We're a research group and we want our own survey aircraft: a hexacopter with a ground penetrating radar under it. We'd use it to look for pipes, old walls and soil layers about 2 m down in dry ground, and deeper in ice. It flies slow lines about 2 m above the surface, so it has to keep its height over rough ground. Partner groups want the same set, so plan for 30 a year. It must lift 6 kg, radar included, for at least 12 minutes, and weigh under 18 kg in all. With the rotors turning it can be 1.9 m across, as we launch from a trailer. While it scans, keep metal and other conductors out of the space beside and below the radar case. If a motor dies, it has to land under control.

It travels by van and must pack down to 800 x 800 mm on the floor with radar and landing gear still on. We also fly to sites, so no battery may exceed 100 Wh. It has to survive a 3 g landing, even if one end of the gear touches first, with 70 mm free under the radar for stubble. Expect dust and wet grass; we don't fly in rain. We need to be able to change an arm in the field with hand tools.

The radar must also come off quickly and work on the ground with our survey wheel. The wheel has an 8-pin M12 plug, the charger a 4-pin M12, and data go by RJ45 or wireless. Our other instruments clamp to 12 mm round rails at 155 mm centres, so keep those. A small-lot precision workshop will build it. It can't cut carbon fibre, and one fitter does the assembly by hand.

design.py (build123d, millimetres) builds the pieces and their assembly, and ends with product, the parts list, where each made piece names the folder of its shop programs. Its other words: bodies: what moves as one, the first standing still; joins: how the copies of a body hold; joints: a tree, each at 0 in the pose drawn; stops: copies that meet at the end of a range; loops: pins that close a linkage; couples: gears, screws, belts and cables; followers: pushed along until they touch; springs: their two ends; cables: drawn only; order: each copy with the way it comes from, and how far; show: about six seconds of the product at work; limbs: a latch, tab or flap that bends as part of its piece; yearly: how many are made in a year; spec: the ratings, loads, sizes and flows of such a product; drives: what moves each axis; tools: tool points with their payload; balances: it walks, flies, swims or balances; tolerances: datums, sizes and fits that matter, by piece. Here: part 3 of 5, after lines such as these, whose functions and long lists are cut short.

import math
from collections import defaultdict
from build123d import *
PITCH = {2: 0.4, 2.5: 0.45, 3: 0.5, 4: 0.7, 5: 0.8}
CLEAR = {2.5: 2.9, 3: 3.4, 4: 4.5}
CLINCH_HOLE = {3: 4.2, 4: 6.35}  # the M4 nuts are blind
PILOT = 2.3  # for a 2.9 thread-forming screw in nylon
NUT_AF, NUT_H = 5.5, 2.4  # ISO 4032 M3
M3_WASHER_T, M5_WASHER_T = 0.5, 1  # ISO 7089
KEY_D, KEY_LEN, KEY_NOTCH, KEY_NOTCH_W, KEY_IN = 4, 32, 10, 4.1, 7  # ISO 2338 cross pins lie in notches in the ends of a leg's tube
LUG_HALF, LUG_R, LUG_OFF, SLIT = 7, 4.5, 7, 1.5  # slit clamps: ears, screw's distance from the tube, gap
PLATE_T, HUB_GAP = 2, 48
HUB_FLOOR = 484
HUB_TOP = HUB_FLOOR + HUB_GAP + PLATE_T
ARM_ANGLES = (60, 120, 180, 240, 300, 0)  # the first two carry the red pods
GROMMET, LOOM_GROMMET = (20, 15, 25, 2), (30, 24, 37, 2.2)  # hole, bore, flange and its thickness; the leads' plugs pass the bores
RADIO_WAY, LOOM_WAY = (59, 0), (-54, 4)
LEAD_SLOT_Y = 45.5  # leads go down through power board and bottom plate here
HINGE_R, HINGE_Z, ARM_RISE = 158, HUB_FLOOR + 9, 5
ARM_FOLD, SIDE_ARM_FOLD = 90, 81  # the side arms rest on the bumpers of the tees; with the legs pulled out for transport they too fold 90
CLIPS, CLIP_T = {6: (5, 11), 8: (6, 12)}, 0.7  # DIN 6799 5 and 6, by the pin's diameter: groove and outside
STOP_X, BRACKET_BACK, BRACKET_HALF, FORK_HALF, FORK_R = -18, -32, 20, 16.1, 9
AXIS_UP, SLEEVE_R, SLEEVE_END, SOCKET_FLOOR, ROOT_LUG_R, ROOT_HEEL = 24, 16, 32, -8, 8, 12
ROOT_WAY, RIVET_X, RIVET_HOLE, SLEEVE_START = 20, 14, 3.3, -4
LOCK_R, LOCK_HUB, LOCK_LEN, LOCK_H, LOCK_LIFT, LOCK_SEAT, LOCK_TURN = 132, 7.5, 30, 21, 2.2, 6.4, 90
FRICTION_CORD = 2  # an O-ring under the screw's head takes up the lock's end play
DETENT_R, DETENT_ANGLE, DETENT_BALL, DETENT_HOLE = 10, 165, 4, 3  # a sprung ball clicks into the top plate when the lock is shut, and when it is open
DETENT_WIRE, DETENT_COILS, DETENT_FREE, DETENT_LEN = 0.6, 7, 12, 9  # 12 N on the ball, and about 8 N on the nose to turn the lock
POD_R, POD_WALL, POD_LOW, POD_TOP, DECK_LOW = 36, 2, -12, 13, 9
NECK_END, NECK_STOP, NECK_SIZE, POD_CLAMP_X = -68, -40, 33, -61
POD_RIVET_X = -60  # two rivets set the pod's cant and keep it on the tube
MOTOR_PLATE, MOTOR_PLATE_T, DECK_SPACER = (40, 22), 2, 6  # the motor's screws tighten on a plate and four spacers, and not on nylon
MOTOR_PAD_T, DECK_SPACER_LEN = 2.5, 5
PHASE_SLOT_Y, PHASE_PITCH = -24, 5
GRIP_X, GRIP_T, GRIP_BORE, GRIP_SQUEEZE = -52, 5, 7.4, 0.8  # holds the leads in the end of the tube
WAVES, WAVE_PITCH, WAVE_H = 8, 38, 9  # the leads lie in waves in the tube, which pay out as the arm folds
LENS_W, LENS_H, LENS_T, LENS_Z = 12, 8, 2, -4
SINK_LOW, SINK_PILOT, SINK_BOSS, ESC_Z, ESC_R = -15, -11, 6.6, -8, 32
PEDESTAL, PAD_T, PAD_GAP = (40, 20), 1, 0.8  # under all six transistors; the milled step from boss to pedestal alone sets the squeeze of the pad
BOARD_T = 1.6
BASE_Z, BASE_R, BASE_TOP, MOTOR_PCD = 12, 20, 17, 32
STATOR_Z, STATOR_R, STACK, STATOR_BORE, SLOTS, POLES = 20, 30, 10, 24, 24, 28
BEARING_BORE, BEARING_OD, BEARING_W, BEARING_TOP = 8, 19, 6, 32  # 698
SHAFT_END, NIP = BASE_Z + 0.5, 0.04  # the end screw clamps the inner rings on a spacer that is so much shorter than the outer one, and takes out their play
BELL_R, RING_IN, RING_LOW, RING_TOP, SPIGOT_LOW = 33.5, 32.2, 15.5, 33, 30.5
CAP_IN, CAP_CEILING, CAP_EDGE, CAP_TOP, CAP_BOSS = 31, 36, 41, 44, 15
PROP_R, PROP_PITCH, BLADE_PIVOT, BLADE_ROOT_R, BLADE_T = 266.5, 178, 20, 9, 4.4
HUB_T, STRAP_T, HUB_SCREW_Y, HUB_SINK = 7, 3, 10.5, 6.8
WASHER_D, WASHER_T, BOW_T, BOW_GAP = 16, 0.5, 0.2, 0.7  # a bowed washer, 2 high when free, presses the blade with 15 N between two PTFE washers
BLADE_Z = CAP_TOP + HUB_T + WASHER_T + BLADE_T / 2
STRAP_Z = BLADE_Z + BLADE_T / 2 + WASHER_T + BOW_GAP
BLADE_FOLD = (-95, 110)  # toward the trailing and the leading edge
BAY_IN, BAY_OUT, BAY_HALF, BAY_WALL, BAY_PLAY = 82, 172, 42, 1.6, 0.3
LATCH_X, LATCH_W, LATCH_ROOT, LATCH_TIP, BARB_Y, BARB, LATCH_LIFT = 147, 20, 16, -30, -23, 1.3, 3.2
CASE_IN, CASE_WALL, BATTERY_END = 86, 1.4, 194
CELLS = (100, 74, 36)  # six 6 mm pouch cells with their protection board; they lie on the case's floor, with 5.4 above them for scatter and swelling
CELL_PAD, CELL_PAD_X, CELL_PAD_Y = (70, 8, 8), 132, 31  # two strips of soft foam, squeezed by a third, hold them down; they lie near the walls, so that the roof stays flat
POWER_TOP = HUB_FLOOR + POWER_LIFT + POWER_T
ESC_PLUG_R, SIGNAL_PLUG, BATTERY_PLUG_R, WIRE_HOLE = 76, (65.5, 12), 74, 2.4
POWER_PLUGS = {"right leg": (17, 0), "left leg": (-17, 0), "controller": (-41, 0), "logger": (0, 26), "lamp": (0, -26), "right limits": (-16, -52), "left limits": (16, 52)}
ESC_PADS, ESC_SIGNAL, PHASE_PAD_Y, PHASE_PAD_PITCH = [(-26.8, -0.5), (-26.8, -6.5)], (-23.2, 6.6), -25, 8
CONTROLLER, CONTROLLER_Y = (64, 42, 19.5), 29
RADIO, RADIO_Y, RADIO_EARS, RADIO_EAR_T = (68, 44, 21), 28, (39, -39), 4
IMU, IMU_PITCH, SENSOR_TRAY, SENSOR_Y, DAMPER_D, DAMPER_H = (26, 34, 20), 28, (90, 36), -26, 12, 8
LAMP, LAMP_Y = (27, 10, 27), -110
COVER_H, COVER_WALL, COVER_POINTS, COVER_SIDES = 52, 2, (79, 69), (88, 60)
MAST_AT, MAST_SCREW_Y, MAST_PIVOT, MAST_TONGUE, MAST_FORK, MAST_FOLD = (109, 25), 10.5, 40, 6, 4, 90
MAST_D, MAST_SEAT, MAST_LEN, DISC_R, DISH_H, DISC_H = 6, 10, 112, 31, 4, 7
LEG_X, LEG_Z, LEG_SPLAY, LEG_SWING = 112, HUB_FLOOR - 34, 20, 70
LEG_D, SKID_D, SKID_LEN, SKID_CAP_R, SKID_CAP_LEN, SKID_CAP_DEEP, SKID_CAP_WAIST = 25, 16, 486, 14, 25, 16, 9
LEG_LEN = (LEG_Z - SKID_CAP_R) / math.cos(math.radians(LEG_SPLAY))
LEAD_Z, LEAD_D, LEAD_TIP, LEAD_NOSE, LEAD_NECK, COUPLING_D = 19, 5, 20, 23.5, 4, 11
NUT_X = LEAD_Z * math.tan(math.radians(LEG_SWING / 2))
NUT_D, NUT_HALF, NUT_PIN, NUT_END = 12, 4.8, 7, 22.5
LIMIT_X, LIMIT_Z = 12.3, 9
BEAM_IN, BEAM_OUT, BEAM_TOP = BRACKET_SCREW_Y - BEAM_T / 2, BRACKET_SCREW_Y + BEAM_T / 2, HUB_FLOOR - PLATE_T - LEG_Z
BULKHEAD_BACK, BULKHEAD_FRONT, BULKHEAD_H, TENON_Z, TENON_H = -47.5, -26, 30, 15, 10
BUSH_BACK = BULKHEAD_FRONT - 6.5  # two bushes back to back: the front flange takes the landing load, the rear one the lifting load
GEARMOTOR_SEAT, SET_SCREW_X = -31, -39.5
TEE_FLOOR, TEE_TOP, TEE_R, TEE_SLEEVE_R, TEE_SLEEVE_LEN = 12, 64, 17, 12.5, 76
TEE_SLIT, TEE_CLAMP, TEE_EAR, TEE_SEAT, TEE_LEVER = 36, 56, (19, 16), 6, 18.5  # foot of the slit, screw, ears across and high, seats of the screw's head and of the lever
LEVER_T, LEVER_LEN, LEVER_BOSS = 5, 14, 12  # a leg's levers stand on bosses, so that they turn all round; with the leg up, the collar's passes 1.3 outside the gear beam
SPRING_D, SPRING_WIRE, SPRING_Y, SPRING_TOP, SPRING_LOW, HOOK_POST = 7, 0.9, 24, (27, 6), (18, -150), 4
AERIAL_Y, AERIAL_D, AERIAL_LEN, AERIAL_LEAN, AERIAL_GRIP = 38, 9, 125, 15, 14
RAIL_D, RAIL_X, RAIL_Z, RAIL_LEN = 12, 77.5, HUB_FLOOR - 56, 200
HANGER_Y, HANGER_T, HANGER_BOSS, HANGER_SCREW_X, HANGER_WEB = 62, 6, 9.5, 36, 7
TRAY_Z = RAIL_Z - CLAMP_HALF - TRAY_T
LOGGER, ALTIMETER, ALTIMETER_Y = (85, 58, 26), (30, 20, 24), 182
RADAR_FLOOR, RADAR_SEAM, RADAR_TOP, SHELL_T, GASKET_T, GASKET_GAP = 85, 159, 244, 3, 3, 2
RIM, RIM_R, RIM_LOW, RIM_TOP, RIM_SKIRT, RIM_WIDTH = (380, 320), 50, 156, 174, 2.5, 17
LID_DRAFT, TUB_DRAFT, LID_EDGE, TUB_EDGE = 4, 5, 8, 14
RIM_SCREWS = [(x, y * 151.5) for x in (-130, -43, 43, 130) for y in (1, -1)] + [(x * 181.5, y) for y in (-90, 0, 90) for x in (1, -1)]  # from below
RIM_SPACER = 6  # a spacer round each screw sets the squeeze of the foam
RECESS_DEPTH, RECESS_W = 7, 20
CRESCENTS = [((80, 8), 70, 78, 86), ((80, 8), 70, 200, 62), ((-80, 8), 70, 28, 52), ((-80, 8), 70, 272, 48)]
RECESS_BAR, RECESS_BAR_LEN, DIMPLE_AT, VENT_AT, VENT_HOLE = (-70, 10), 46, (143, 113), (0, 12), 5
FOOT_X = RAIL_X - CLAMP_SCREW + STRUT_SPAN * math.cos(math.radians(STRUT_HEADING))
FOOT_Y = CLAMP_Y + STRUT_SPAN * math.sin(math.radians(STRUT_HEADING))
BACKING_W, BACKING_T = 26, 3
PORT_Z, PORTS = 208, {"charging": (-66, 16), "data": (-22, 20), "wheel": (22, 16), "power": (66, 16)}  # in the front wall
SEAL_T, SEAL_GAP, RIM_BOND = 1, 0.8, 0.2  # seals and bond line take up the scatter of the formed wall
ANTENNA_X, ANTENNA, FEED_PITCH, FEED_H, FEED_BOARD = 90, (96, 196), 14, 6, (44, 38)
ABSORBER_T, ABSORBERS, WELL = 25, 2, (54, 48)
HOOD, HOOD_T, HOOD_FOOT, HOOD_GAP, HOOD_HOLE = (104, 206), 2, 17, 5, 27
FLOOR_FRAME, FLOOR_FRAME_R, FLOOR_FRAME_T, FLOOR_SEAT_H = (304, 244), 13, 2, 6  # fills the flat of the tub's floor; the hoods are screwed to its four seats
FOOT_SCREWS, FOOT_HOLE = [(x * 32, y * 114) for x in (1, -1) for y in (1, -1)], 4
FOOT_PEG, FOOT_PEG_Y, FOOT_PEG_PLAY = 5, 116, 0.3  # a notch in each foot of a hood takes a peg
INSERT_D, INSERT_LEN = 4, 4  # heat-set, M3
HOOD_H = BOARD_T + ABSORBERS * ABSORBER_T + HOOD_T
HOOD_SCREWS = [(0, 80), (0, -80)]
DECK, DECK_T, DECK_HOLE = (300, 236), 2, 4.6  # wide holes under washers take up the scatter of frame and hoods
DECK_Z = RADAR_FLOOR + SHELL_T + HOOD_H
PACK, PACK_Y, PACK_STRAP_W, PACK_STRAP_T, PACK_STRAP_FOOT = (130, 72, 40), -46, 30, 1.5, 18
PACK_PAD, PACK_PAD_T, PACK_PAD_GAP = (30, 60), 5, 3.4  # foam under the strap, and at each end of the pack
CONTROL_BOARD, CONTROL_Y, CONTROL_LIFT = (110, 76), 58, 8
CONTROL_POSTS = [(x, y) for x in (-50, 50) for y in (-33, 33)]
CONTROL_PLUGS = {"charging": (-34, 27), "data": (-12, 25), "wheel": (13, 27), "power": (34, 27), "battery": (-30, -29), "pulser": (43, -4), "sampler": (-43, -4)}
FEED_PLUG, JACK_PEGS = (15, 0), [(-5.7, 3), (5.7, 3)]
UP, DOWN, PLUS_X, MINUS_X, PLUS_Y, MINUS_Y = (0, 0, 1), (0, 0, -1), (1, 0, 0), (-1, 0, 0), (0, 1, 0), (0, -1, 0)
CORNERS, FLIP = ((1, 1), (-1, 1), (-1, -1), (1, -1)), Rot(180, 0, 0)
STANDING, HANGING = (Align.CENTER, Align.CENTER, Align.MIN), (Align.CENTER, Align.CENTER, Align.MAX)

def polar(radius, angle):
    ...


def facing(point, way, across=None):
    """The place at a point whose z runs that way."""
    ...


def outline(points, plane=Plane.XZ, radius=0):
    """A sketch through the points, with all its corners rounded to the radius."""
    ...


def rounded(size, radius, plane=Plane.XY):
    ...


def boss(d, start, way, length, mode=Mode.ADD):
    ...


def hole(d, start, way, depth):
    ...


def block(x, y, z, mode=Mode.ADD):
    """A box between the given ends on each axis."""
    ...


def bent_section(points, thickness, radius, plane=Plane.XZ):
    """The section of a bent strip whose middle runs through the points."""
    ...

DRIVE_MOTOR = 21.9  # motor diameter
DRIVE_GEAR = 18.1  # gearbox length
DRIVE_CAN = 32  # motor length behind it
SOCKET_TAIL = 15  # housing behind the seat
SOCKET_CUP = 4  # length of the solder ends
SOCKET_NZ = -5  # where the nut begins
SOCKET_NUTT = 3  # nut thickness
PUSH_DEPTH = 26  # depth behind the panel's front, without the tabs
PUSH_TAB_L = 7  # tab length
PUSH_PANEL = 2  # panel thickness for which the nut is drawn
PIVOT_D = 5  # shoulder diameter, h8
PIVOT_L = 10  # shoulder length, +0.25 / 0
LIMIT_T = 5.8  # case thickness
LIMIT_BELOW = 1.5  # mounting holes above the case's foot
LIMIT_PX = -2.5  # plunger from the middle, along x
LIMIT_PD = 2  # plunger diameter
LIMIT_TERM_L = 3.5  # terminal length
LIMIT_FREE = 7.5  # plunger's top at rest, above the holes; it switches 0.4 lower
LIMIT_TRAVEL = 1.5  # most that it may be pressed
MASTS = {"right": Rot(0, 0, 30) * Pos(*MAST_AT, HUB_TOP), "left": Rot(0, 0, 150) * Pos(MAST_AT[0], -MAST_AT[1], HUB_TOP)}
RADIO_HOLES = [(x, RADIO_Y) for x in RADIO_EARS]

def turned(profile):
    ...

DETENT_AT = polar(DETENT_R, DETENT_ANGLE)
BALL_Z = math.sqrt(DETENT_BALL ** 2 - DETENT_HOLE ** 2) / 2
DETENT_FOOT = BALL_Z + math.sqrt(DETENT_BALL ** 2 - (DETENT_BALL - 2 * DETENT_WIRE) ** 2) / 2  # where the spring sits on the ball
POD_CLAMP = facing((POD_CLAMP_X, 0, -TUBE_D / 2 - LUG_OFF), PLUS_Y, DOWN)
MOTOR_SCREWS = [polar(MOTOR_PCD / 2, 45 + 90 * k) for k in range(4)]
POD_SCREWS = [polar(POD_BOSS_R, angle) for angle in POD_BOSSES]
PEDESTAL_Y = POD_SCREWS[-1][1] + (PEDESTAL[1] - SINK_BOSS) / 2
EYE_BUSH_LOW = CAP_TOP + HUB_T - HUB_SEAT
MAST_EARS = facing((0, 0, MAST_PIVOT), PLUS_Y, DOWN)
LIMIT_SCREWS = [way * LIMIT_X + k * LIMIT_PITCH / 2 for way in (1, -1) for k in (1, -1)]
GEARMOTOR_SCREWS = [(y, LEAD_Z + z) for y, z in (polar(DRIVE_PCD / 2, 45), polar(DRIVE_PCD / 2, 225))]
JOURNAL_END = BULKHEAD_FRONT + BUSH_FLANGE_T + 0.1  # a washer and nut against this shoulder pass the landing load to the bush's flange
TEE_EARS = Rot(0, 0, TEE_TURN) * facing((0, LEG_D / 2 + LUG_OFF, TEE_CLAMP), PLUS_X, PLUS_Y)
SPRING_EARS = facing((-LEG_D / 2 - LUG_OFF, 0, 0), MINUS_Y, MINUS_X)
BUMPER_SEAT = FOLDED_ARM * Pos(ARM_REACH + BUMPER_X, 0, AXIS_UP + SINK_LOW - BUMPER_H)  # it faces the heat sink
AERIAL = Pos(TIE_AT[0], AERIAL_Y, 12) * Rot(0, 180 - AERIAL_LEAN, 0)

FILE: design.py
# ---------------------------------------------------------------- Radar

def rim_outline(inset, z):
    return rounded((RIM[0] - 2 * inset, RIM[1] - 2 * inset), RIM_R - inset, Plane.XY.offset(z))


SHELL_INSET, FLANGE_INSET = RIM_WIDTH + 0.3, RIM_SKIRT + 0.5
LID_Z, TUB_Z = RADAR_SEAM + GASKET_GAP, RADAR_SEAM
LID_H, TUB_H = RADAR_TOP - LID_Z, TUB_Z - RADAR_FLOOR
FEET = [(x * FOOT_X, y * FOOT_Y) for x, y in CORNERS]
DIMPLES = [(x * DIMPLE_AT[0], y * DIMPLE_AT[1]) for x, y in CORNERS]


def shell_body(height, draft, edge, wall=0, recesses=False):
    """A radar shell standing on its flange: its outside, or with a wall the room within."""
    top = height - wall
    with BuildPart() as body:
        loft([rim_outline(SHELL_INSET + wall + z * math.tan(math.radians(draft)), z) for z in (0, top)])
        fillet(body.edges().group_by(Axis.Z)[-1], edge - wall)
        if recesses:
            for centre, radius, first, sweep in [*CRESCENTS, *((at, 0, 0, 0) for at in (RECESS_BAR, *DIMPLES))]:
                for z, width in ((top - RECESS_DEPTH, RECESS_W - 5), (top, RECESS_W)):
                    with BuildSketch(Plane((*centre, z))):
                        if radius:
                            SlotArc(Edge.make_circle(radius, start_angle=first, end_angle=first + sweep), width + 1.5 * wall)
                        elif centre in DIMPLES:
                            Circle((width + 1.5 * wall) / 2)
                        else:
                            SlotCenterToCenter(RECESS_BAR_LEN - 14, width - 4 + 1.5 * wall, rotation=90)
                loft(mode=Mode.SUBTRACT)
            if not wall:
                fillet([edge for mouth in body.faces().sort_by(Axis.Z)[-1].inner_wires() for edge in mouth.edges()], SHELL_T + 0.6)
    return body.part


def radar_shell(height, draft, edge, recesses=False):
    outside, room = (shell_body(height, draft, edge, wall, recesses) for wall in (0, SHELL_T))
    with BuildPart() as shell:
        add(outside)
        extrude(rim_outline(FLANGE_INSET, 0), SHELL_T)
        fillet(shell.faces().filter_by(Plane.XY).sort_by(Axis.Z)[1].inner_wires()[0].edges(), 1.8)
        add(room, mode=Mode.SUBTRACT)
        for x, y in RIM_SCREWS:
            hole(CLEAR[3], (x, y, 0), UP, SHELL_T)
    return shell.part


def port_place(x):
    """On the outside of the lid's front wall, looking out."""
    z = PORT_Z - LID_Z
    return facing((x, RIM[1] / 2 - SHELL_INSET - z * math.tan(math.radians(LID_DRAFT)), z), (0, *polar(1, LID_DRAFT)), PLUS_X)


def make_radar_lid():
    with BuildPart() as lid:
        add(radar_shell(LID_H, LID_DRAFT, LID_EDGE, recesses=True))
        for x, y in FEET:
            hole(CLEAR[4], (x, y, LID_H), DOWN, SHELL_T)
        hole(VENT_HOLE, (*VENT_AT, LID_H), DOWN, SHELL_T)
        for x, thread in PORTS.values():
            with Locations(port_place(x)):
                Cylinder(thread / 2 + 0.125, 4 * SHELL_T, mode=Mode.SUBTRACT)
    return lid.part


def make_radar_tub():  # drawn upside down, as it is formed
    return radar_shell(TUB_H, TUB_DRAFT, TUB_EDGE)


def make_rim_frame():
    ledge = LID_Z + SHELL_T + RIM_BOND
    with BuildPart() as frame:
        extrude(rim_outline(0, RIM_LOW), RIM_TOP - RIM_LOW)
        fillet(frame.edges().group_by(Axis.Z)[-1], 4)
        extrude(rim_outline(RIM_WIDTH, RIM_LOW), RIM_TOP - RIM_LOW, mode=Mode.SUBTRACT)
        extrude(rim_outline(RIM_SKIRT, RIM_LOW), ledge - RIM_LOW, mode=Mode.SUBTRACT)
        chamfer(frame.faces().filter_by(Plane.XY).sort_by(Axis.Z)[1].inner_wires()[0].edges(), 1.2)
        for inset in (5, 12):  # two grooves round the top
            extrude(rim_outline(inset, RIM_TOP).cut(rim_outline(inset + 1.2, RIM_TOP)), -0.6, mode=Mode.SUBTRACT)
        for x, y in RIM_SCREWS:
            hole(PILOT, (x, y, ledge), UP, RIM_TOP - ledge - 0.8)
    return frame.part


def make_rim_gasket():
    with BuildPart() as gasket:
        extrude(rim_outline(FLANGE_INSET, 0), GASKET_T)
        extrude(rim_outline(SHELL_INSET + 1, 0), GASKET_T, mode=Mode.SUBTRACT)
        with Locations(*RIM_SCREWS):
            Hole(RIM_SPACER / 2)
    return gasket.part


def make_backing_strip():  # spreads the struts' pull under the lid
    with BuildPart() as strip:
        with BuildSketch():
            SlotCenterToCenter(2 * FOOT_Y, BACKING_W, rotation=90)
            with GridLocations(0, 2 * FOOT_Y, 1, 2):
                Circle(CLINCH_HOLE[4] / 2, mode=Mode.SUBTRACT)
        extrude(amount=BACKING_T)
    return strip.part


def make_board(size, holes=()):
    with BuildPart() as board:
        extrude(rounded(size, 2), BOARD_T)
        for x, y in holes:
            hole(3.2, (x, y, 0), UP, BOARD_T)
    return board.part


FEEDS = [(0, FEED_PITCH / 2), (0, -FEED_PITCH / 2)]


def make_antenna():
    return make_board(ANTENNA)


def make_pulser():
    return make_board(FEED_BOARD, FEEDS)


def make_sampler():
    return make_board(FEED_BOARD, FEEDS)


def make_control_board():
    x, y = CONTROL_PLUGS["data"]
    return make_board(CONTROL_BOARD, CONTROL_POSTS + [(x + dx, y + dy) for dx, dy in JACK_PEGS])


def make_absorber():  # carbon-loaded foam
    with BuildPart() as foam:
        with BuildSketch():
            RectangleRounded(ANTENNA[0] - 2, ANTENNA[1], 3)
            RectangleRounded(*WELL, 5, mode=Mode.SUBTRACT)
            with Locations(*HOOD_SCREWS):
                Circle(9, mode=Mode.SUBTRACT)
        extrude(amount=ABSORBER_T)
    return foam.part


HOOD_X, HOOD_Y, HOOD_TOP = (HOOD[0] - HOOD_T) / 2, (HOOD[1] - HOOD_T) / 2, HOOD_H - HOOD_T / 2
HOOD_END_W, HOOD_SIDE_W = HOOD[0] - 8 * HOOD_T, HOOD[1] - 8 * HOOD_T
HOOD_HALF = [(HOOD_Y, HOOD_TOP), (HOOD_Y, FLOOR_SEAT_H + HOOD_T / 2), (HOOD[1] / 2 + HOOD_FOOT, FLOOR_SEAT_H + HOOD_T / 2)]
HOOD_ENDS = [(-y, z) for y, z in HOOD_HALF[::-1]] + HOOD_HALF
FOOT_NOTCH = HOOD[1] / 2 + HOOD_FOOT - FOOT_PEG_Y + FOOT_PEG / 2 + 2 * FOOT_PEG_PLAY
FLOOR_INSERTS = [(way * ANTENNA_X + x, y) for way in (1, -1) for x, y in FOOT_SCREWS]
HOOD_SIDES = [(-HOOD_X, HOOD_GAP), (-HOOD_X, HOOD_TOP), (HOOD_X, HOOD_TOP), (HOOD_X, HOOD_GAP)]


def make_hood():  # screens an antenna from above
    with BuildPart() as hood:
        extrude(bent_section(HOOD_ENDS, HOOD_T, HOOD_T, Plane.YZ), HOOD_END_W / 2, both=True)
        extrude(bent_section(HOOD_SIDES, HOOD_T, HOOD_T), HOOD_SIDE_W / 2, both=True)
        hole(HOOD_HOLE, (0, 0, HOOD_H), DOWN, HOOD_T)
        for x, y in HOOD_SCREWS:
            hole(CLINCH_HOLE[3], (x, y, HOOD_H), DOWN, HOOD_T)
        with BuildSketch(Plane.XY.offset(FLOOR_SEAT_H)):
            with Locations(*FOOT_SCREWS):
                Circle(FOOT_HOLE / 2)
            with GridLocations(0, HOOD[1] + 2 * HOOD_FOOT, 1, 2):
                SlotOverall(2 * FOOT_NOTCH, FOOT_PEG + FOOT_PEG_PLAY, rotation=90)
        extrude(amount=HOOD_T, mode=Mode.SUBTRACT)
    return hood.part


def make_floor_frame():  # its windows place the antennas, and its pegs the hoods
    seat_y = (HOOD[1] + FLOOR_FRAME[1]) / 4
    with BuildPart() as frame:
        with BuildSketch():
            RectangleRounded(*FLOOR_FRAME, FLOOR_FRAME_R)
            RectangleRounded(2 * ANTENNA_X - ANTENNA[0] - 16, HOOD[1] + 16, 8, mode=Mode.SUBTRACT)
            with GridLocations(2 * ANTENNA_X, 0, 2, 1):
                RectangleRounded(ANTENNA[0] + 1, ANTENNA[1] + 1, 2, mode=Mode.SUBTRACT)
        extrude(amount=FLOOR_FRAME_T)
        with BuildSketch():
            with GridLocations(2 * ANTENNA_X, 2 * seat_y, 2, 2):
                RectangleRounded(HOOD_END_W - 12, 14, 4)
        extrude(amount=FLOOR_SEAT_H)
        with Locations(*((x * ANTENNA_X, y * FOOT_PEG_Y, FLOOR_SEAT_H) for x, y in CORNERS)):
            Cylinder(FOOT_PEG / 2, 2 * HOOD_T, align=STANDING)
        chamfer(frame.edges().group_by(Axis.Z)[-1], 1)
        for x, y in FLOOR_INSERTS:
            hole(INSERT_D, (x, y, 0), UP, FLOOR_SEAT_H)
    return frame.part


DECK_SCREWS = [(way * ANTENNA_X + x, y) for way in (1, -1) for x, y in HOOD_SCREWS]
DECK_WAYS = [(ANTENNA_X, 0), (-ANTENNA_X, 0)]
DECK_POSTS = [(x, CONTROL_Y + y) for x, y in CONTROL_POSTS]
DECK_NUTS = [(0, PACK_Y + way * (PACK[1] / 2 + PACK_STRAP_T + 11)) for way in (1, -1)]


def make_deck():
    with BuildPart() as deck:
        with BuildSketch():
            RectangleRounded(*DECK, 20)
            for d, places in ((DECK_HOLE, DECK_SCREWS), (CLINCH_HOLE[3], DECK_POSTS + DECK_NUTS), (GROMMET[0], DECK_WAYS)):
                with Locations(*places):
                    Circle(d / 2, mode=Mode.SUBTRACT)
        extrude(amount=DECK_T)
    return deck.part


STRAP_SIDE, STRAP_TOP = PACK[1] / 2 + PACK_STRAP_T / 2 + 0.2, PACK[2] + PACK_PAD_GAP + PACK_STRAP_T / 2
STRAP_HALF = [(STRAP_SIDE, STRAP_TOP), (STRAP_SIDE, PACK_STRAP_T / 2), (STRAP_SIDE + PACK_STRAP_FOOT, PACK_STRAP_T / 2)]
PACK_STRAP_LINE = [(-y, z) for y, z in STRAP_HALF[::-1]] + STRAP_HALF


def make_pack_pad():
    with BuildPart() as pad:
        extrude(rounded(PACK_PAD, 2), PACK_PAD_T)
    return pad.part


def make_pack_strap():
    with BuildPart() as strap:
        extrude(bent_section(PACK_STRAP_LINE, PACK_STRAP_T, PACK_STRAP_T, Plane.YZ), PACK_STRAP_W / 2, both=True)
        for x, y in DECK_NUTS:
            hole(CLEAR[3], (x, y - PACK_Y, 0), UP, PACK_STRAP_T)
    return strap.part


# ---------------------------------------------------------------- Bought units and standard parts

def make_unit(size, radius=3):
    """A cased unit, standing on z = 0."""
    with BuildPart() as unit:
        extrude(rounded(size, radius), size[2])
        chamfer(unit.edges().group_by(Axis.Z)[-1], min(1, size[2] / 3))
    return unit.part


def make_radio():
    with BuildPart() as radio:
        add(make_unit(RADIO))
        with BuildSketch():  # two tapped ears
            SlotCenterToCenter(RADIO_EARS[0] - RADIO_EARS[1], 8)
        extrude(amount=RADIO_EAR_T)
        for x in RADIO_EARS:
            hole(3, (x, 0, 0), UP, RADIO_EAR_T)
    return radio.part


def make_data_socket():
    """A sealed RJ45 coupler for a 20 mm hole: its flange seats on z = 0."""
    with BuildPart() as port:
        boss(25, (0, 0, 0), UP, 4)
        boss(PORTS["data"][1], (0, 0, 0), DOWN, 30)
        for z in ((4, -10), (-16, -30)):
            block((-5.9, 5.9), (-4.2, 4.2), z, Mode.SUBTRACT)
    return port.part


def make_nut(thread, across, height):
    with BuildPart() as nut:
        with BuildSketch():
            RegularPolygon(across / 2, 6, major_radius=False)
            Circle(thread / 2, mode=Mode.SUBTRACT)
        extrude(amount=height)
    return nut.part


def make_screw(standard, d, length):
    head, high, key = {"ISO4762": {2: (3.8, 2, 1.5), 2.5: (4.5, 2.5, 2), 3: (5.5, 3, 2.5), 4: (7, 4, 3)}, "ISO7380": {3: (5.7, 1.65, 2), 4: (7.6, 2.2, 2.5), 5: (9.5, 2.75, 3)}, "ISO10642": {3: (6.7, 0, 2)},
                       "TAPPING": {2.9: (5.5, 2.4, 1.8)}, "ISO4026": {3: (3, 0, 1.5)}}[standard][d]
    r, top = d / 2, head / 2
    crown = {"ISO4762": [(r, 0), (top, 0), (top, high - 0.3), (top - 0.3, high)], "ISO7380": [(r, 0), (top, 0), (top, 0.15 * high), (0.8 * top, 0.65 * high), (0.45 * top, high)],
             "ISO10642": [(r, r - top), (top, 0)], "TAPPING": [(r, 0), (top, 0), (top, 0.58 * high), (0.65 * top, high)], "ISO4026": [(r, 0)]}[standard]
    tip = [(0.3, -length), (r, 0.8 * d - length)] if standard == "TAPPING" else [(0.76 * r, -length), (r, 0.12 * d - length)]
    with BuildPart() as screw:
        revolve(outline([(0, -length), *tip, *crown, (0, high)]), Axis.Z)
        with BuildSketch(Plane.XY.offset(high)):
            RegularPolygon(key / 2, 6, major_radius=False)
        extrude(amount=-0.4 * d, mode=Mode.SUBTRACT)
    return screw.part


def make_hexagon_screw(length):  # ISO 4017 M3
    with BuildPart() as screw:
        boss(3, (0, 0, 0), DOWN, length)
        chamfer(screw.edges().group_by(Axis.Z)[0], 0.36)
        with BuildSketch():
            RegularPolygon(NUT_AF / 2, 6, major_radius=False)
        extrude(amount=2)
    return screw.part


def make_cross_pin():
    with BuildPart() as pin:
        boss(KEY_D, (0, 0, 0), UP, KEY_LEN)
        chamfer(pin.edges().filter_by(GeomType.CIRCLE), 0.4)
    return pin.part


def make_clinch_nut():
    return turned([(1.5, -0.9), (CLINCH_HOLE[3] / 2, -0.9), (CLINCH_HOLE[3] / 2, 0), (3.15, 0), (3.15, 1.5), (1.5, 1.5)])


def make_insert():
    return turned([(1.5, -INSERT_LEN), (INSERT_D / 2, -INSERT_LEN), (INSERT_D / 2, 0), (1.5, 0)])


BLIND_NUT_THREAD = (-0.9, 6.2)  # where it begins and ends, from the face of the sheet


def make_blind_nut():
    """A self-clinching M4 nut with a closed end, so that no water passes its thread."""
    (shank, floor), r = BLIND_NUT_THREAD, CLINCH_HOLE[4] / 2
    return turned([(2, shank), (r, shank), (r, 0), (4, 0), (4, 3.8), (2.6, 3.8), (2.6, 10.3), (0, 10.3), (0, floor + 2), (1.65, floor + 2), (1.65, floor), (2, floor)])


def make_e_clip(pin):
    groove, outside = CLIPS[pin]
    mouth = 0.4 * groove
    with BuildPart() as clip:
        with BuildSketch():
            Circle(outside / 2)
            Circle(groove / 2, mode=Mode.SUBTRACT)
            Polygon((0, -mouth), (0, mouth), (0.3 * groove, mouth), (outside, 2 * mouth), (outside, -2 * mouth), (0.3 * groove, -mouth), align=None, mode=Mode.SUBTRACT)
        extrude(amount=CLIP_T)
    return clip.part


def make_o_ring():
    with BuildPart() as ring:
        Torus((PIVOT_D + FRICTION_CORD) / 2, FRICTION_CORD / 2)
    return ring.part


def make_vent_plug():
    return turned([(0, -SHELL_T), (VENT_HOLE / 2 - 0.05, -SHELL_T), (VENT_HOLE / 2 - 0.05, 0), (5, 0), (5, 0.8), (3, 1.6), (0, 1.6)])


# ---------------------------------------------------------------- Where each copy sits, in the order of assembly
# Every machine screw and nut goes in with threadlocker, but for those of the red levers.

PLACES, BODIES, JOINS = defaultdict(list), defaultdict(list, hub=[]), []
JOINTS, STOPS, LOOPS, COUPLES, FOLLOWERS, DRIVES, LIMBS, SPRINGS, CABLES = ([] for _ in range(9))


def spot(frame, *point):
    return [round(v, 3) for v in (frame * Pos(*point)).position]


def heading(frame, way):
    return [round(v, 5) for v in (frame * Pos(*way)).position - frame.position]


def copy(piece, body, place):
    PLACES[piece].append(place)
    BODIES[body].append(f"{piece}-{len(PLACES[piece])}")
    return BODIES[body][-1]


def put(steps, piece, body, place, way=UP, travel=40, **joins):
    """Fits one copy, which comes in along a direction of its own; joins name what it is pressed, glued or clamped to."""
    name = copy(piece, body, place)
    steps.append({"put": [name], "from": heading(place, way), "travel": travel})
    for how, others in joins.items():
        JOINS.extend([name, other, how] for other in ([others] if isinstance(others, str) else others))
    return name


def put_all(steps, piece, body, places, way=UP, travel=25, **joins):
    """Fits several copies from one side in one step."""
    names = [put([], piece, body, place, **joins) for place in places]
    steps.append({"put": names, "from": heading(places[0], way), "travel": travel})
    return names


def put_unit(steps, parts, place, way=UP, travel=25, **joins):
    """Fits the parts of one bought unit together; each is a piece and its body, and the joins are the first one's."""
    names = [put([], piece, body, place, **({} if k else joins)) for k, (piece, body) in enumerate(parts)]
    steps.append({"put": names, "from": heading(place, way), "travel": travel})
    return names


def put_group(steps, name, group, frame, way, travel):
    steps += [{"group": name, "steps": group}, {"put": ["@" + name], "from": heading(frame, way), "travel": travel}]


def hinge(name, on, moves, frame, axis, **more):
    JOINTS.append({"name": name, "type": "hinge", "on": on, "moves": moves, "at": spot(frame, 0, 0, 0), "axis": heading(frame, axis), **more})


def cable(d, finish, *runs):
    """Each run is a body, a frame and points in it, each with the way the cable heads there."""
    CABLES.append({"d": d, "finish": finish, "through": [[body, spot(frame, *point), heading(frame, Vector(way).normalized())] for body, frame, points in runs for point, way in points]})


def fit_clamp(steps, body, ears):
    put(steps, "Nut M3", body, ears * Pos(0, 0, -LUG_HALF), DOWN, 10)
    put(steps, "Washer M3", body, ears * Pos(0, 0, LUG_HALF), travel=12)
    return put(steps, "Cap screw M3x16", body, ears * Pos(0, 0, LUG_HALF + M3_WASHER_T), travel=20)


def fit_lever(steps, body, ears, turn, length=30, head=LUG_HALF - NUT_H, foot=LUG_HALF + LEVER_BOSS):
    """A screw through a clamp's ears, with its head held in a hexagon; a red lever with a nut in it draws it tight."""
    put(steps, f"Hexagon screw M3x{length}", body, ears * Pos(0, 0, -head) * FLIP, travel=length + 4)
    lever = ears * Pos(0, 0, foot) * Rot(0, 0, turn)
    put(steps, "Clamp lever", body, lever, travel=12)
    put(steps, "Nut M3", body, lever * Pos(0, 0, LEVER_T - NUT_H), travel=10)


def fit_rivets(steps, body, axis):
    """A blind rivet from each side into an arm's tube."""
    for way in (1, -1):
        JOINS.append([*put_unit(steps, [("Blind rivet", body), ("Rivet mandrel", body)], axis * facing((0, way * SLEEVE_R, 0), (0, way, 0)), travel=10), "crimp"])


def build_motor(n, frame, rotor):
    arm, spin, steps, bell = f"arm {n}", f"rotor {n}", [], []
    base = put(steps, "Motor base", arm, frame)
    races = []
    for z in (BEARING_TOP - BEARING_W, BASE_Z):
        races.append(put_unit(steps, [("Bearing outer ring", arm), ("Bearing inner ring", spin)], frame * Pos(0, 0, z), DOWN, press=base)[1])
        if z > BASE_Z:
            put(steps, "Bearing spacer", arm, frame * Pos(0, 0, BASE_Z + BEARING_W), DOWN, 20)
            put(steps, "Inner spacer", spin, frame * Pos(0, 0, BASE_Z + BEARING_W + NIP / 2), DOWN, 20)
    stack, coils = put_unit(steps, [("Stator stack", arm), ("Stator windings", arm)], frame * Pos(0, 0, STATOR_Z), glue=base)
    cap = put(bell, "Bell cap", spin, rotor)
    ring = put(bell, "Flux ring", spin, rotor * Pos(0, 0, RING_LOW), DOWN, 10, glue=cap)
    magnets = put(bell, "Magnet ring", spin, rotor * Pos(0, 0, STATOR_Z), DOWN, 20, glue=ring)
    put(bell, "Motor shaft", spin, rotor, press=[cap, *races])
    put_group(steps, f"bell {n}", bell, frame, UP, 30)
    put(steps, "Washer M5", spin, rotor * Pos(0, 0, BASE_Z) * FLIP, travel=10)
    put(steps, "Button screw M5x8", spin, rotor * Pos(0, 0, BASE_Z - M5_WASHER_T) * FLIP, travel=15)
    hinge(spin, arm, spin, frame * Pos(0, 0, STATOR_Z), DOWN if n % 2 else UP)
    DRIVES.append({"joint": spin, "by": [stack, magnets], "rated": 0.8, "peak": 1.45, "speed": 5800 * 6, "brake": False})  # 0.0735 N m an ampere, at 11 and 20 A
    return steps


def build_propeller(steps, n, rotor):
    spin = f"rotor {n}"
    put(steps, "Blade hub", spin, rotor * Pos(0, 0, CAP_TOP), travel=15)
    put_all(steps, "Countersunk screw M3x12", spin, [rotor * Pos(0, way * HUB_SCREW_Y, CAP_TOP + HUB_T) for way in (1, -1)])
    for letter, turn in (("a", 0), ("b", 180)):
        name, axis = f"blade {n}{letter}", rotor * Rot(0, 0, turn) * Pos(BLADE_PIVOT, 0, 0)
        pivot = axis * Pos(0, 0, BLADE_Z)
        put(steps, "Blade bush", spin, axis * Pos(0, 0, EYE_BUSH_LOW), travel=15)
        put(steps, "Blade washer", spin, pivot * Pos(0, 0, -BLADE_T / 2 - WASHER_T), travel=15)
        blade = put(steps, "Blade CW" if n % 2 else "Blade CCW", name, pivot, travel=25)
        washer = put(steps, "Blade washer", spin, pivot * Pos(0, 0, BLADE_T / 2), travel=10)
        put(steps, "Bowed washer", spin, axis * Pos(0, 0, STRAP_Z - BOW_GAP), travel=10)
        hinge(name, spin, name, pivot, DOWN if n % 2 else UP, range=list(BLADE_FOLD), holds_by=[washer, blade])
    put(steps, "Blade strap", spin, rotor * Pos(0, 0, STRAP_Z), travel=10)
    put_all(steps, "Blade screw M4x16", spin, [rotor * Pos(way * BLADE_PIVOT, 0, STRAP_Z + STRAP_T) for way in (1, -1)])  # class 10.9, tightened on the bush with 2.5 N m
    put(steps, "Button screw M4x8", spin, rotor * Pos(0, 0, STRAP_Z + STRAP_T), travel=15)  # holds the strap down; the countersunk screws carry the torque


def build_arm(n, arm, motor, rotor):
    body, steps, pod_steps = f"arm {n}", [], []
    root = put(steps, "Arm root", body, arm)
    tube = put(steps, "Mirrored arm tube" if n % 2 else "Arm tube", body, arm * facing((SOCKET_FLOOR, 0, AXIS_UP), PLUS_X, DOWN), travel=45, glue=root)
    fit_rivets(steps, body, arm * Pos(RIVET_X, 0, AXIS_UP))
    put(steps, "Cable clamp", body, motor * facing((GRIP_X, 0, 0), PLUS_X), travel=20, press=tube)
    pod = put(pod_steps, "Red motor pod" if n <= 2 else "Motor pod", body, motor, clamp=tube)
    put(pod_steps, "Pod lens", body, motor * facing((POD_R - LENS_T - 0.2, 0, LENS_Z), PLUS_X, PLUS_Y), travel=10, glue=pod)
    put_group(pod_steps, f"motor {n}", build_motor(n, motor, rotor), motor, UP, 15)
    plate = BASE_Z - DECK_SPACER_LEN
    put_all(pod_steps, "Deck spacer", body, [motor * Pos(x, y, plate) for x, y in MOTOR_SCREWS], DOWN, 30)
    put(pod_steps, "Motor pad", body, motor * Pos(0, 0, (plate + DECK_LOW - MOTOR_PAD_T) / 2), DOWN, 30)
    put(pod_steps, "Motor plate", body, motor * Pos(0, 0, plate - MOTOR_PLATE_T), DOWN, 30)
    put_all(pod_steps, "Button screw M3x12", body, [motor * Pos(x, y, plate - MOTOR_PLATE_T) * FLIP for x, y in MOTOR_SCREWS], travel=35)
    board = put(pod_steps, "Speed controller", body, motor * Pos(0, 0, ESC_Z), DOWN, 30)
    put(pod_steps, "Thermal pad", body, motor * Pos(0, PEDESTAL_Y, ESC_Z - (PAD_GAP + PAD_T) / 2), DOWN, 20, glue=board)
    put(pod_steps, "Heat sink", body, motor, DOWN, 20)
    put_all(pod_steps, "Tapping screw 2.9x16", body, [motor * Pos(x, y, SINK_LOW) * FLIP for x, y in POD_SCREWS])
    put_group(steps, f"pod {n}", pod_steps, motor, PLUS_X, 35)
    fit_clamp(steps, body, motor * POD_CLAMP)
    fit_rivets(steps, body, motor * Pos(POD_RIVET_X, 0, 0))
    STOPS.append({"joint": body, "at": 0, "between": [root, f"Hinge bracket-{n}"]})
    return steps


def wire_arm(n, hub, arm, motor):
    """Supply pair and signal lead from the power board to the pod, with slack for the hinge; three phases to the stator."""
    body, top = f"arm {n}", ESC_Z + BOARD_T

    def hinge_run(y, z):
        return [((BAY_IN + 28, y, HUB_FLOOR + 20 + z), (1, 0, -0.3)), ((HINGE_R + BRACKET_BACK + 4, y, HINGE_Z + 19 + z), (1, 0, 0.3))], [((SOCKET_FLOOR + 6, y, AXIS_UP + z), PLUS_X)]

    for d, finish, y, z, start, end in ((3.2, "red silicone", 1.7, 1.2, (ESC_PLUG_R, 3.6, POWER_TOP + 16), (*ESC_PADS[0], top)),
                                        (3.2, "black silicone", -1.7, 1.2, (ESC_PLUG_R, -3.6, POWER_TOP + 16), (*ESC_PADS[1], top)),
                                        (2.4, "grey rubber", 0, -1.6, (*SIGNAL_PLUG, POWER_TOP + 6), (*ESC_SIGNAL, top + 4))):
        before, behind = hinge_run(y, z)
        cable(d, finish, ("hub", hub, [(start, UP), ((BAY_IN + 10, y, HUB_FLOOR + 38 + z), PLUS_X), *before]),
              (body, arm, [*behind, *(((45 + k * WAVE_PITCH, y, AXIS_UP + z + WAVE_H * (-1) ** k), PLUS_X) for k in range(WAVES))]),
              (body, motor, [((GRIP_X - 4, y, z), PLUS_X), ((NECK_STOP - 6, y, z), PLUS_X), (end, (0.6, 0, -1))]))
    before, behind = hinge_run(0, 0.5)  # a stiff braided sleeve guards the three through the hinge, and pushes them back out of the stop faces' way
    cable(8.5, "black braid", ("hub", hub, before), (body, arm, [*behind, ((SLEEVE_END, 0, AXIS_UP + 5), (1, 0, 0.3))]))
    for k in (-1, 0, 1):
        cable(2, "black silicone", (body, motor, [((k * PHASE_PAD_PITCH, PHASE_PAD_Y, ESC_Z + BOARD_T), UP), ((k * PHASE_PITCH, PHASE_SLOT_Y, DECK_LOW), UP), ((k * PHASE_PITCH, PHASE_SLOT_Y, STATOR_Z - 2.4), UP)]))


# Each aerial lead lies in a loose loop over the power board, which pays out 150 mm as the avionics deck is lifted and laid aside; the points are in the frame of its own side
AERIAL_LOOPS = {"right": [((16.5, 61, 21.5), (1, 0, -0.8)), ((25, 50, 15), (0.2, -1, 0)), ((48, -4, 15), MINUS_Y), ((35, -17, 15), MINUS_X), ((22, -4, 15), (-0.3, 1, 0)), ((9, 30, 14), (-0.4, 1, -0.2))],
                "left": [((-6, 8, 28), MINUS_X), ((-44, 8, 28), MINUS_X), ((-62, 26, 28), PLUS_Y), ((-44, 44, 28), PLUS_X), ((-5, 19, 24), (1, 0, -0.3)), ((7, 32, 16), (-0.1, 1, -0.5))]}

def wire_hub():
    board, deck, under = Pos(0, 0, POWER_TOP), Pos(0, 0, HUB_TOP), Pos(0, 0, UNDER_HUB)
    for side, gear in GEARS.items():
        half = Rot(0, 0, 0 if side == "right" else 180)
        tab = BULKHEAD_BACK - DRIVE_GEAR - DRIVE_CAN - 5
        for way, finish in ((1, "red silicone"), (-1, "black silicone")):
            y = 1.25 * way
            cable(1.4, finish, ("hub", half * board, [((POWER_PLUGS["right leg"][0], y, 7), UP), ((10, y, 14), MINUS_X), ((3, y, 7), DOWN), ((2, y, -9), DOWN)]),
                  ("hub", gear, [((tab, 0, LEAD_Z + way * DRIVE_MOTOR * 0.33), PLUS_X)]))
        x, y = POWER_PLUGS["right limits"]
        for k in (1, -1):
            cable(2, "grey rubber", ("hub", half * board, [((x + 2 * k, y, 7), UP), ((x / 2 + 2, y + 2 - k, 15.5 - k), (1, 0.3, 0)), ((4 + k, -LEAD_SLOT_Y, 7), DOWN), ((4 + k, -LEAD_SLOT_Y, -12), DOWN)]),
                  ("hub", gear, [((-70, k - BEAM_OUT - 7, 8), (1, 0, -0.2)), ((-22, k - BEAM_OUT - 7, -8), PLUS_X), ((k * LIMIT_X, -BEAM_OUT - LIMIT_T / 2, LIMIT_Z - LIMIT_BELOW - LIMIT_TERM_L), UP)]))
        face = RADIO_Y + RADIO[1] / 2 if side == "right" else RADIO[1] / 2 - RADIO_Y
        cable(2, "black rubber", ("hub", half * deck, [((8, face, -14), PLUS_Y)]), ("hub", half * board, [*AERIAL_LOOPS[side], ((2.2, LEAD_SLOT_Y, 0), DOWN)]),
              ("hub", half * under, [((2.2, LEAD_SLOT_Y, -2), DOWN), ((20, LEAD_SLOT_Y, -9), PLUS_X), ((LEG_X + 8, AERIAL_Y, -2), (1, 0, 0.2))]), ("hub", gear * AERIAL, [((0, 0, -13), UP), ((0, 0, 0), UP)]))
    side = CONTROLLER[0] / 2
    slack = [((-28, -14, 25), (0.5, -1, 0)), ((-35, -42, 25), MINUS_X), ((-54, -20, 25), PLUS_Y)]  # lets the avionics deck be lifted and laid aside
    cable(5, "black rubber", ("hub", board, [((*POWER_PLUGS["controller"], 7), UP), *slack]), ("hub", deck, [((*LOOM_WAY, -1), (0, 0.4, 1)), ((-50, 22, 14), (0.7, 0.7, 0)), ((-side, CONTROLLER_Y, 10), PLUS_X)]))
    cable(3, "grey rubber", ("hub", deck, [((side, CONTROLLER_Y, 10), PLUS_X), ((53, 20, 12), (0.7, -0.7, 0)), ((*RADIO_WAY, -1), DOWN), ((53, 16, -14), (-0.7, 0.7, 0)), ((RADIO[0] / 2, 22, -13), MINUS_X)]))
    for k in (-1, 0, 1):
        cable(2, "black rubber", ("hub", deck, [((k * IMU_PITCH + 8, SENSOR_Y + IMU[1] / 2, 20), PLUS_Y), ((k * 18 + 8, CONTROLLER_Y - CONTROLLER[1] / 2, 14), PLUS_Y)]))
    for way, plug, end in ((1, "logger", [((-3, LEAD_SLOT_Y, TRAY_Z + 30), DOWN), ((-3, LOGGER[1] / 2, TRAY_Z + 14), MINUS_Y)]),
                           (-1, "lamp", [((2, -HANGER_Y, UNDER_HUB - 15), MINUS_Y), ((0, LAMP_Y + LAMP[1] / 2, UNDER_HUB - 14), MINUS_Y)])):
        x, y = POWER_PLUGS[plug]
        cable(3, "black rubber", ("hub", board, [((x, y, 7), UP), ((-way, (y + way * LEAD_SLOT_Y) / 2, 16.5), (0, way, 0)), ((-1.5 * way, way * LEAD_SLOT_Y, 7), DOWN), ((-1.5 * way, way * LEAD_SLOT_Y, -12), DOWN)]), ("hub", Pos(), end))
    cable(3, "black rubber", ("hub", Pos(0, 0, TRAY_Z), [((10, LOGGER[1] / 2, RAIL_Z - TRAY_Z), PLUS_Y), ((8, HANGER_Y, RAIL_Z - TRAY_Z), PLUS_Y), ((0, ALTIMETER_Y - 70, 8), PLUS_Y), ((0, ALTIMETER_Y - 40, 1), (0, 1, -0.8)),
                                                         ((0, ALTIMETER_Y - ALTIMETER[1] / 2, -12), PLUS_Y)]))


def port_seat(name):
    return Pos(0, 0, LID_Z) * port_place(PORTS[name][0]) * Pos(0, 0, SEAL_GAP)


def wire_radar():
    board = Pos(0, CONTROL_Y, DECK_Z + CONTROL_LIFT + BOARD_T)
    for name, d, tail in (("charging", 4, SOCKET_TAIL + SOCKET_CUP), ("wheel", 4, SOCKET_TAIL + SOCKET_CUP), ("data", 5, 28), ("power", 4, PUSH_DEPTH + PUSH_TAB_L)):
        x = PORTS[name][0]  # each lead has a loop, so that the lid can be laid aside
        cable(d, "grey rubber", ("hub", board, [((*CONTROL_PLUGS[name], 7), UP)]), ("hub", Pos(x, 0, PORT_Z), [((0, 40, -14), MINUS_Y), ((0, -10, 2), UP), ((0, 30, 18), PLUS_Y)]),
              ("hub", port_seat(name), [((0, 0, -tail), UP)]))
    x, y = CONTROL_PLUGS["battery"]
    for shift, finish in ((-1.25, "red silicone"), (1.25, "black silicone")):
        cable(1.8, finish, ("hub", Pos(0, PACK_Y, DECK_Z), [((x + shift, PACK[1] / 2, 34), PLUS_Y)]), ("hub", board, [((x + shift, y, 7), DOWN)]))
    for way, name in ((1, "pulser"), (-1, "sampler")):
        feed = Pos(way * ANTENNA_X, 0, RADAR_FLOOR + SHELL_T)
        cable(4, "black rubber", ("hub", board, [((*CONTROL_PLUGS[name], 7), UP), ((way * 68, -32, 34), (way, -1, 0))]),
              ("hub", feed, [((0, 0, HOOD_H + 12), DOWN), ((0, 0, HOOD_H - 4), DOWN), ((*FEED_PLUG, 2 * BOARD_T + FEED_H + 6), DOWN)]))


def build_retract(side, frame):
    """Gearmotor, lead screw and travelling pin on their bulkhead."""
    steps, drive = [], []
    axis = frame * facing((0, 0, LEAD_Z), PLUS_X, UP)
    face = axis * Pos(0, 0, BULKHEAD_BACK)
    bulkhead = put(steps, "Bulkhead", "hub", frame)
    put(steps, "Flanged bush", "hub", axis * Pos(0, 0, BULKHEAD_FRONT), travel=12, press=bulkhead)
    put(steps, "Flanged bush", "hub", axis * Pos(0, 0, BUSH_BACK) * FLIP, travel=24, press=bulkhead)
    case, motor, shaft = put_unit(drive, [("Retract gearbox", "hub"), ("Retract motor", "hub"), ("Retract shaft", f"{side} screw")], face)
    screw = put(drive, "Lead screw", f"{side} screw", axis, travel=14)
    put(drive, "Set screw M3x4", f"{side} screw", axis * facing((COUPLING_D / 2, 0, SET_SCREW_X), PLUS_X), travel=8)
    put_group(steps, f"{side} drive", drive, axis, DOWN, 75)
    put_all(steps, "Cap screw M2.5x20", "hub", [frame * facing((GEARMOTOR_SEAT, y, z), PLUS_X) for y, z in GEARMOTOR_SCREWS], travel=30)
    put(steps, "Washer M5", f"{side} screw", axis * Pos(0, 0, JOURNAL_END), travel=55)
    put(steps, "Thin nut M5", f"{side} screw", axis * Pos(0, 0, JOURNAL_END + M5_WASHER_T), travel=55)
    nut = put(steps, "Travelling pin", f"{side} nut", frame * facing((NUT_X, 0, LEAD_Z), PLUS_Y, PLUS_X), PLUS_X, 18)
    hinge(f"{side} screw", "hub", f"{side} screw", axis, UP)
    JOINTS.append({"name": f"{side} nut", "type": "slide", "on": "hub", "moves": f"{side} nut", "at": spot(frame, NUT_X, 0, LEAD_Z), "axis": heading(frame, MINUS_X), "range": [0, round(2 * NUT_X, 2)]})
    COUPLES.append({"follows": f"{side} screw", "drive": f"{side} nut", "ratio": 360 / PITCH[LEAD_D], "between": [screw, nut]})
    LOOPS.append({"between": [f"{side} leg", f"{side} nut"], "type": "slot", "at": spot(frame, NUT_X, 0, LEAD_Z), "axis": heading(frame, PLUS_Y), "along": heading(frame, Vector(NUT_X, 0, LEAD_Z).normalized())})
    DRIVES.append({"joint": f"{side} leg", "by": [case, shaft], "rated": 1.3, "peak": 3.6, "speed": 14, "brake": False})  # the screw locks itself
    return steps


def fit_limits(steps, side, frame, pin):
    """A switch under each end of the travelling pin's slot; the leg is down, so the pin holds the outer one pressed."""
    face = -BEAM_OUT
    pressed = round(LIMIT_Z + LIMIT_FREE - LIMIT_PD / 2 - LEAD_Z + math.sqrt(((NUT_PIN + LIMIT_PD) / 2) ** 2 - (LIMIT_X - LIMIT_PX - NUT_X) ** 2), 2)
    for end, place, depth in (("down", facing((LIMIT_X, face - LIMIT_T, LIMIT_Z), PLUS_Y, MINUS_X), pressed), ("up", facing((-LIMIT_X, face, LIMIT_Z), MINUS_Y, PLUS_X), 0)):
        name = f"{side} {end} switch"
        names = [copy("Limit switch", "hub", frame * place), copy("Limit plunger", name, frame * place * Pos(0, -depth, 0))]
        steps.append({"put": names, "from": heading(frame, MINUS_Y), "travel": 15})
        JOINTS.append({"name": name, "type": "slide", "on": "hub", "moves": name, "at": spot(frame * place, LIMIT_PX, LIMIT_FREE - depth, LIMIT_T / 2), "axis": heading(frame, DOWN),
                       "range": [-depth, round(LIMIT_TRAVEL - depth, 2)]})
        FOLLOWERS.append({"joint": name, "between": [names[1], pin], "toward": -1})
    put_all(steps, "Cap screw M2x10", "hub", [frame * facing((x, face - LIMIT_T, LIMIT_Z), MINUS_Y) for x in LIMIT_SCREWS], travel=15)


def build_leg(side, leg, collar):
    body, steps, foot = f"{side} leg", [], leg * Pos(0, 0, -LEG_LEN)
    tee = put(steps, "Tee", body, foot)
    skid = put(steps, "Skid tube", body, foot * facing((0, -SKID_LEN / 2, 0), PLUS_Y), travel=SKID_LEN / 2 + 40, glue=tee)
    for way in (1, -1):
        put(steps, "Skid cap", body, foot * facing((0, way * (SKID_LEN / 2 - SKID_CAP_DEEP), 0), (0, way, 0)), travel=20, press=skid)
    put(steps, "Cross pin", body, foot * facing((-KEY_LEN / 2, 0, TEE_FLOOR + KEY_IN), PLUS_X), travel=KEY_LEN + 5, glue=tee)
    bumper = put(steps, "Arm bumper", body, foot * BUMPER_SEAT * FLIP, DOWN, 10, glue=tee)  # by its own acrylic adhesive, on a primed seat
    tube = put(steps, "Leg tube", body, foot * Pos(0, 0, TEE_FLOOR), travel=TEE_TOP)
    JOINS.extend([[tee, tube, "clamp"], [collar, tube, "clamp"]])  # the leg pulls out of both when their levers are slackened
    fit_lever(steps, body, foot * TEE_EARS, -90, head=TEE_SEAT, foot=TEE_LEVER)
    band = leg * Pos(0, 0, SPRING_LOW[1])
    put(steps, "Spring collar", body, band, travel=135, clamp=tube)
    fit_clamp(steps, body, band * SPRING_EARS)
    n = ARM_ANGLES.index(0 if side == "right" else 180) + 1
    STOPS.append({"joint": f"arm {n}", "at": SIDE_ARM_FOLD, "between": [f"Heat sink-{n}", bumper]})
    return steps


def build_mast(steps, side, frame, base):
    body, pivot = f"{side} mast", frame * Pos(0, 0, MAST_PIVOT)
    foot = put(steps, "Mast foot", body, pivot, travel=16)
    fit_lever(steps, "hub", frame * MAST_EARS, 0, 20, LUG_HALF, LUG_HALF)
    rod = put(steps, "Mast rod", body, pivot * Pos(0, 0, MAST_SEAT), travel=20, glue=foot)
    top = pivot * Pos(0, 0, MAST_SEAT + MAST_LEN)
    dish = put(steps, "Mast dish", body, top * Rot(0, 0, 180), travel=16, glue=rod)
    put(steps, "GNSS antenna", body, top * Pos(0, 0, DISH_H), travel=10, glue=dish)
    hinge(body, "hub", body, pivot, PLUS_Y, range=[0, MAST_FOLD], holds_by=[base, foot])
    STOPS.extend({"joint": body, "at": angle, "between": [foot, base]} for angle in (0, MAST_FOLD))
    way = 1 if side == "right" else -1
    cable(3, "black rubber", (body, top, [((-10, 0, DISH_H), DOWN), ((-5.5, 0, -50), DOWN), ((-8, 0, -MAST_LEN + 20), DOWN)]),
          ("hub", frame, [((-26, 0, MAST_PIVOT - 2), DOWN)]), ("hub", Rot(0, 0, 90 - 30 * way) * Pos(0, 0, HUB_TOP), [((COVER_POINTS[0] + 2, 0, 7), MINUS_X), ((COVER_POINTS[0] - 12, 0, 7), MINUS_X)]),
          ("hub", Pos(0, 0, HUB_TOP), [((way * 22, CONTROLLER_Y + CONTROLLER[1] / 2, 8), MINUS_Y)]))


def build_avionics():
    steps, deck = [], Pos(0, 0, HUB_TOP)
    plate = put(steps, "Avionics deck", "hub", deck * Pos(0, 0, -PLATE_T))
    put(steps, "Grommet", "hub", deck * Pos(*RADIO_WAY), DOWN, 12)
    put(steps, "Loom grommet", "hub", deck * Pos(*LOOM_WAY), DOWN, 12)
    put(steps, "Cover post", "hub", deck, travel=10)
    put(steps, "Button screw M3x8", "hub", deck * Pos(0, 0, -PLATE_T) * FLIP, travel=15)
    put(steps, "Radio", "hub", deck * Pos(0, RADIO_Y, -PLATE_T) * FLIP, travel=10)  # its case lies on the plate, which cools it
    put_all(steps, "Button screw M3x6", "hub", [deck * Pos(x, y) for x, y in RADIO_HOLES])
    put(steps, "Flight controller", "hub", deck * Pos(0, CONTROLLER_Y, 0), travel=45, glue=plate)
    dampers = put_all(steps, "Damper", "hub", [deck * Pos(x * 36, SENSOR_Y + y * 10, 0) for x, y in CORNERS], travel=45, glue=plate)
    tray = put(steps, "Sensor tray", "hub", deck * Pos(0, SENSOR_Y, DAMPER_H), glue=dampers)
    put_all(steps, "Inertial unit", "hub", [deck * Pos(k * IMU_PITCH, SENSOR_Y, DAMPER_H + PLATE_T) for k in (-1, 0, 1)], travel=35, glue=tray)
    return steps


def build_top_plate():
    steps = []
    put(steps, "Top plate", "hub", Pos(0, 0, HUB_TOP - PLATE_T))
    for frame in MASTS.values():
        put(steps, "Mast base", "hub", frame, travel=10)
        nuts = [copy("Nut M3", "hub", frame * Pos(0, way * MAST_SCREW_Y, 5 - NUT_H)) for way in (1, -1)]
        steps.append({"put": nuts, "path": [[0, 0, 6], heading(frame, (12, 0, 0)), [0, 0, 50]]})
        put_all(steps, "Button screw M3x8", "hub", [frame * Pos(0, way * MAST_SCREW_Y, -PLATE_T) * FLIP for way in (1, -1)])
    return steps


def build_lock(steps, n, frame):
    body, click, group, detent = f"lock {n}", f"detent {n}", [], frame * Pos(*DETENT_AT)
    lock = put(group, "Arm lock", body, frame)
    spring = put(group, "Detent spring", body, detent * Pos(0, 0, DETENT_FOOT), DOWN, 15)
    ball = put(group, "Detent ball", click, detent * Pos(0, 0, BALL_Z), DOWN, 8)
    put_group(steps, body, group, frame, UP, 15)
    put(steps, "Friction ring", "hub", frame * Pos(0, 0, (LOCK_SEAT + PIVOT_L - PLATE_T) / 2), travel=20)
    put(steps, "Shoulder screw", "hub", frame * Pos(0, 0, -PLATE_T), travel=35)
    hinge(body, "hub", body, frame, UP, range=[0, LOCK_TURN], holds_by=[ball, "Top plate-1"])
    JOINTS.append({"name": click, "type": "slide", "on": body, "moves": click, "at": spot(detent, 0, 0, BALL_Z), "axis": list(UP), "range": [0, round(DETENT_BALL / 2 - BALL_Z + 0.05, 2)]})
    FOLLOWERS.append({"joint": click, "between": [ball, "Top plate-1"], "toward": -1})
    SPRINGS.append({"copy": spring, "from": [click, spot(detent, 0, 0, DETENT_FOOT)], "to": [body, spot(detent, 0, 0, DETENT_FOOT + DETENT_LEN)]})
    STOPS.extend({"joint": body, "at": angle, "between": [lock, "Top plate-1"]} for angle in (0, LOCK_TURN))
    return lock


def build_battery(n, bay):
    body, steps = f"battery {n}", []
    cap = put(steps, "Battery cap", body, bay)
    pack = put(steps, "Cell pack", body, bay, MINUS_X, 35, glue=cap)
    put_all(steps, "Cell pad", body, [bay * Pos(CELL_PAD_X, way * CELL_PAD_Y, (HUB_GAP + CELLS[2] - CELL_PAD[2]) / 2) for way in (1, -1)], glue=pack)
    case = put(steps, "Battery case", body, bay, MINUS_X, 100, glue=cap)
    latch = f"latch {n}"
    JOINTS.append({"name": body, "type": "slide", "on": "hub", "moves": body, "at": spot(bay, BAY_OUT, 0, HUB_GAP / 2), "axis": heading(bay, PLUS_X), "range": [0, BAY_OUT - CASE_IN + 8],
                   "comes_out": True, "after": {latch: LATCH_LIFT}, "holds_by": [f"Battery bay-{n}", case]})
    LIMBS.append({"name": latch, "of": f"Battery bay-{n}", "box": [[LATCH_X - LATCH_W / 2 - 0.5, LATCH_TIP - 3, HUB_GAP - 4], [LATCH_X + LATCH_W / 2 + 0.5, LATCH_ROOT - 2, HUB_GAP + 5]],
                  "at": spot(bay, LATCH_X, LATCH_ROOT - 2, HUB_GAP), "axis": heading(bay, MINUS_X), "range": [0, LATCH_LIFT]})
    STOPS.append({"joint": body, "at": 0, "between": [cap, f"Battery bay-{n}"]})
    return steps


# the parts of each port, its nut, and the height of that nut's seat
PORT_PARTS = {"charging": (("Socket shell", "Socket insert", "Socket contacts"), "Socket nut", SOCKET_NZ + SOCKET_NUTT),
              "wheel": (("Wheel socket shell", "Wheel socket insert", "Wheel socket contacts"), "Wheel socket nut", SOCKET_NZ + SOCKET_NUTT),
              "data": (("Data socket",), "Panel nut M20", 3), "power": (("Power switch", "Power button"), "Switch nut", -PUSH_PANEL)}
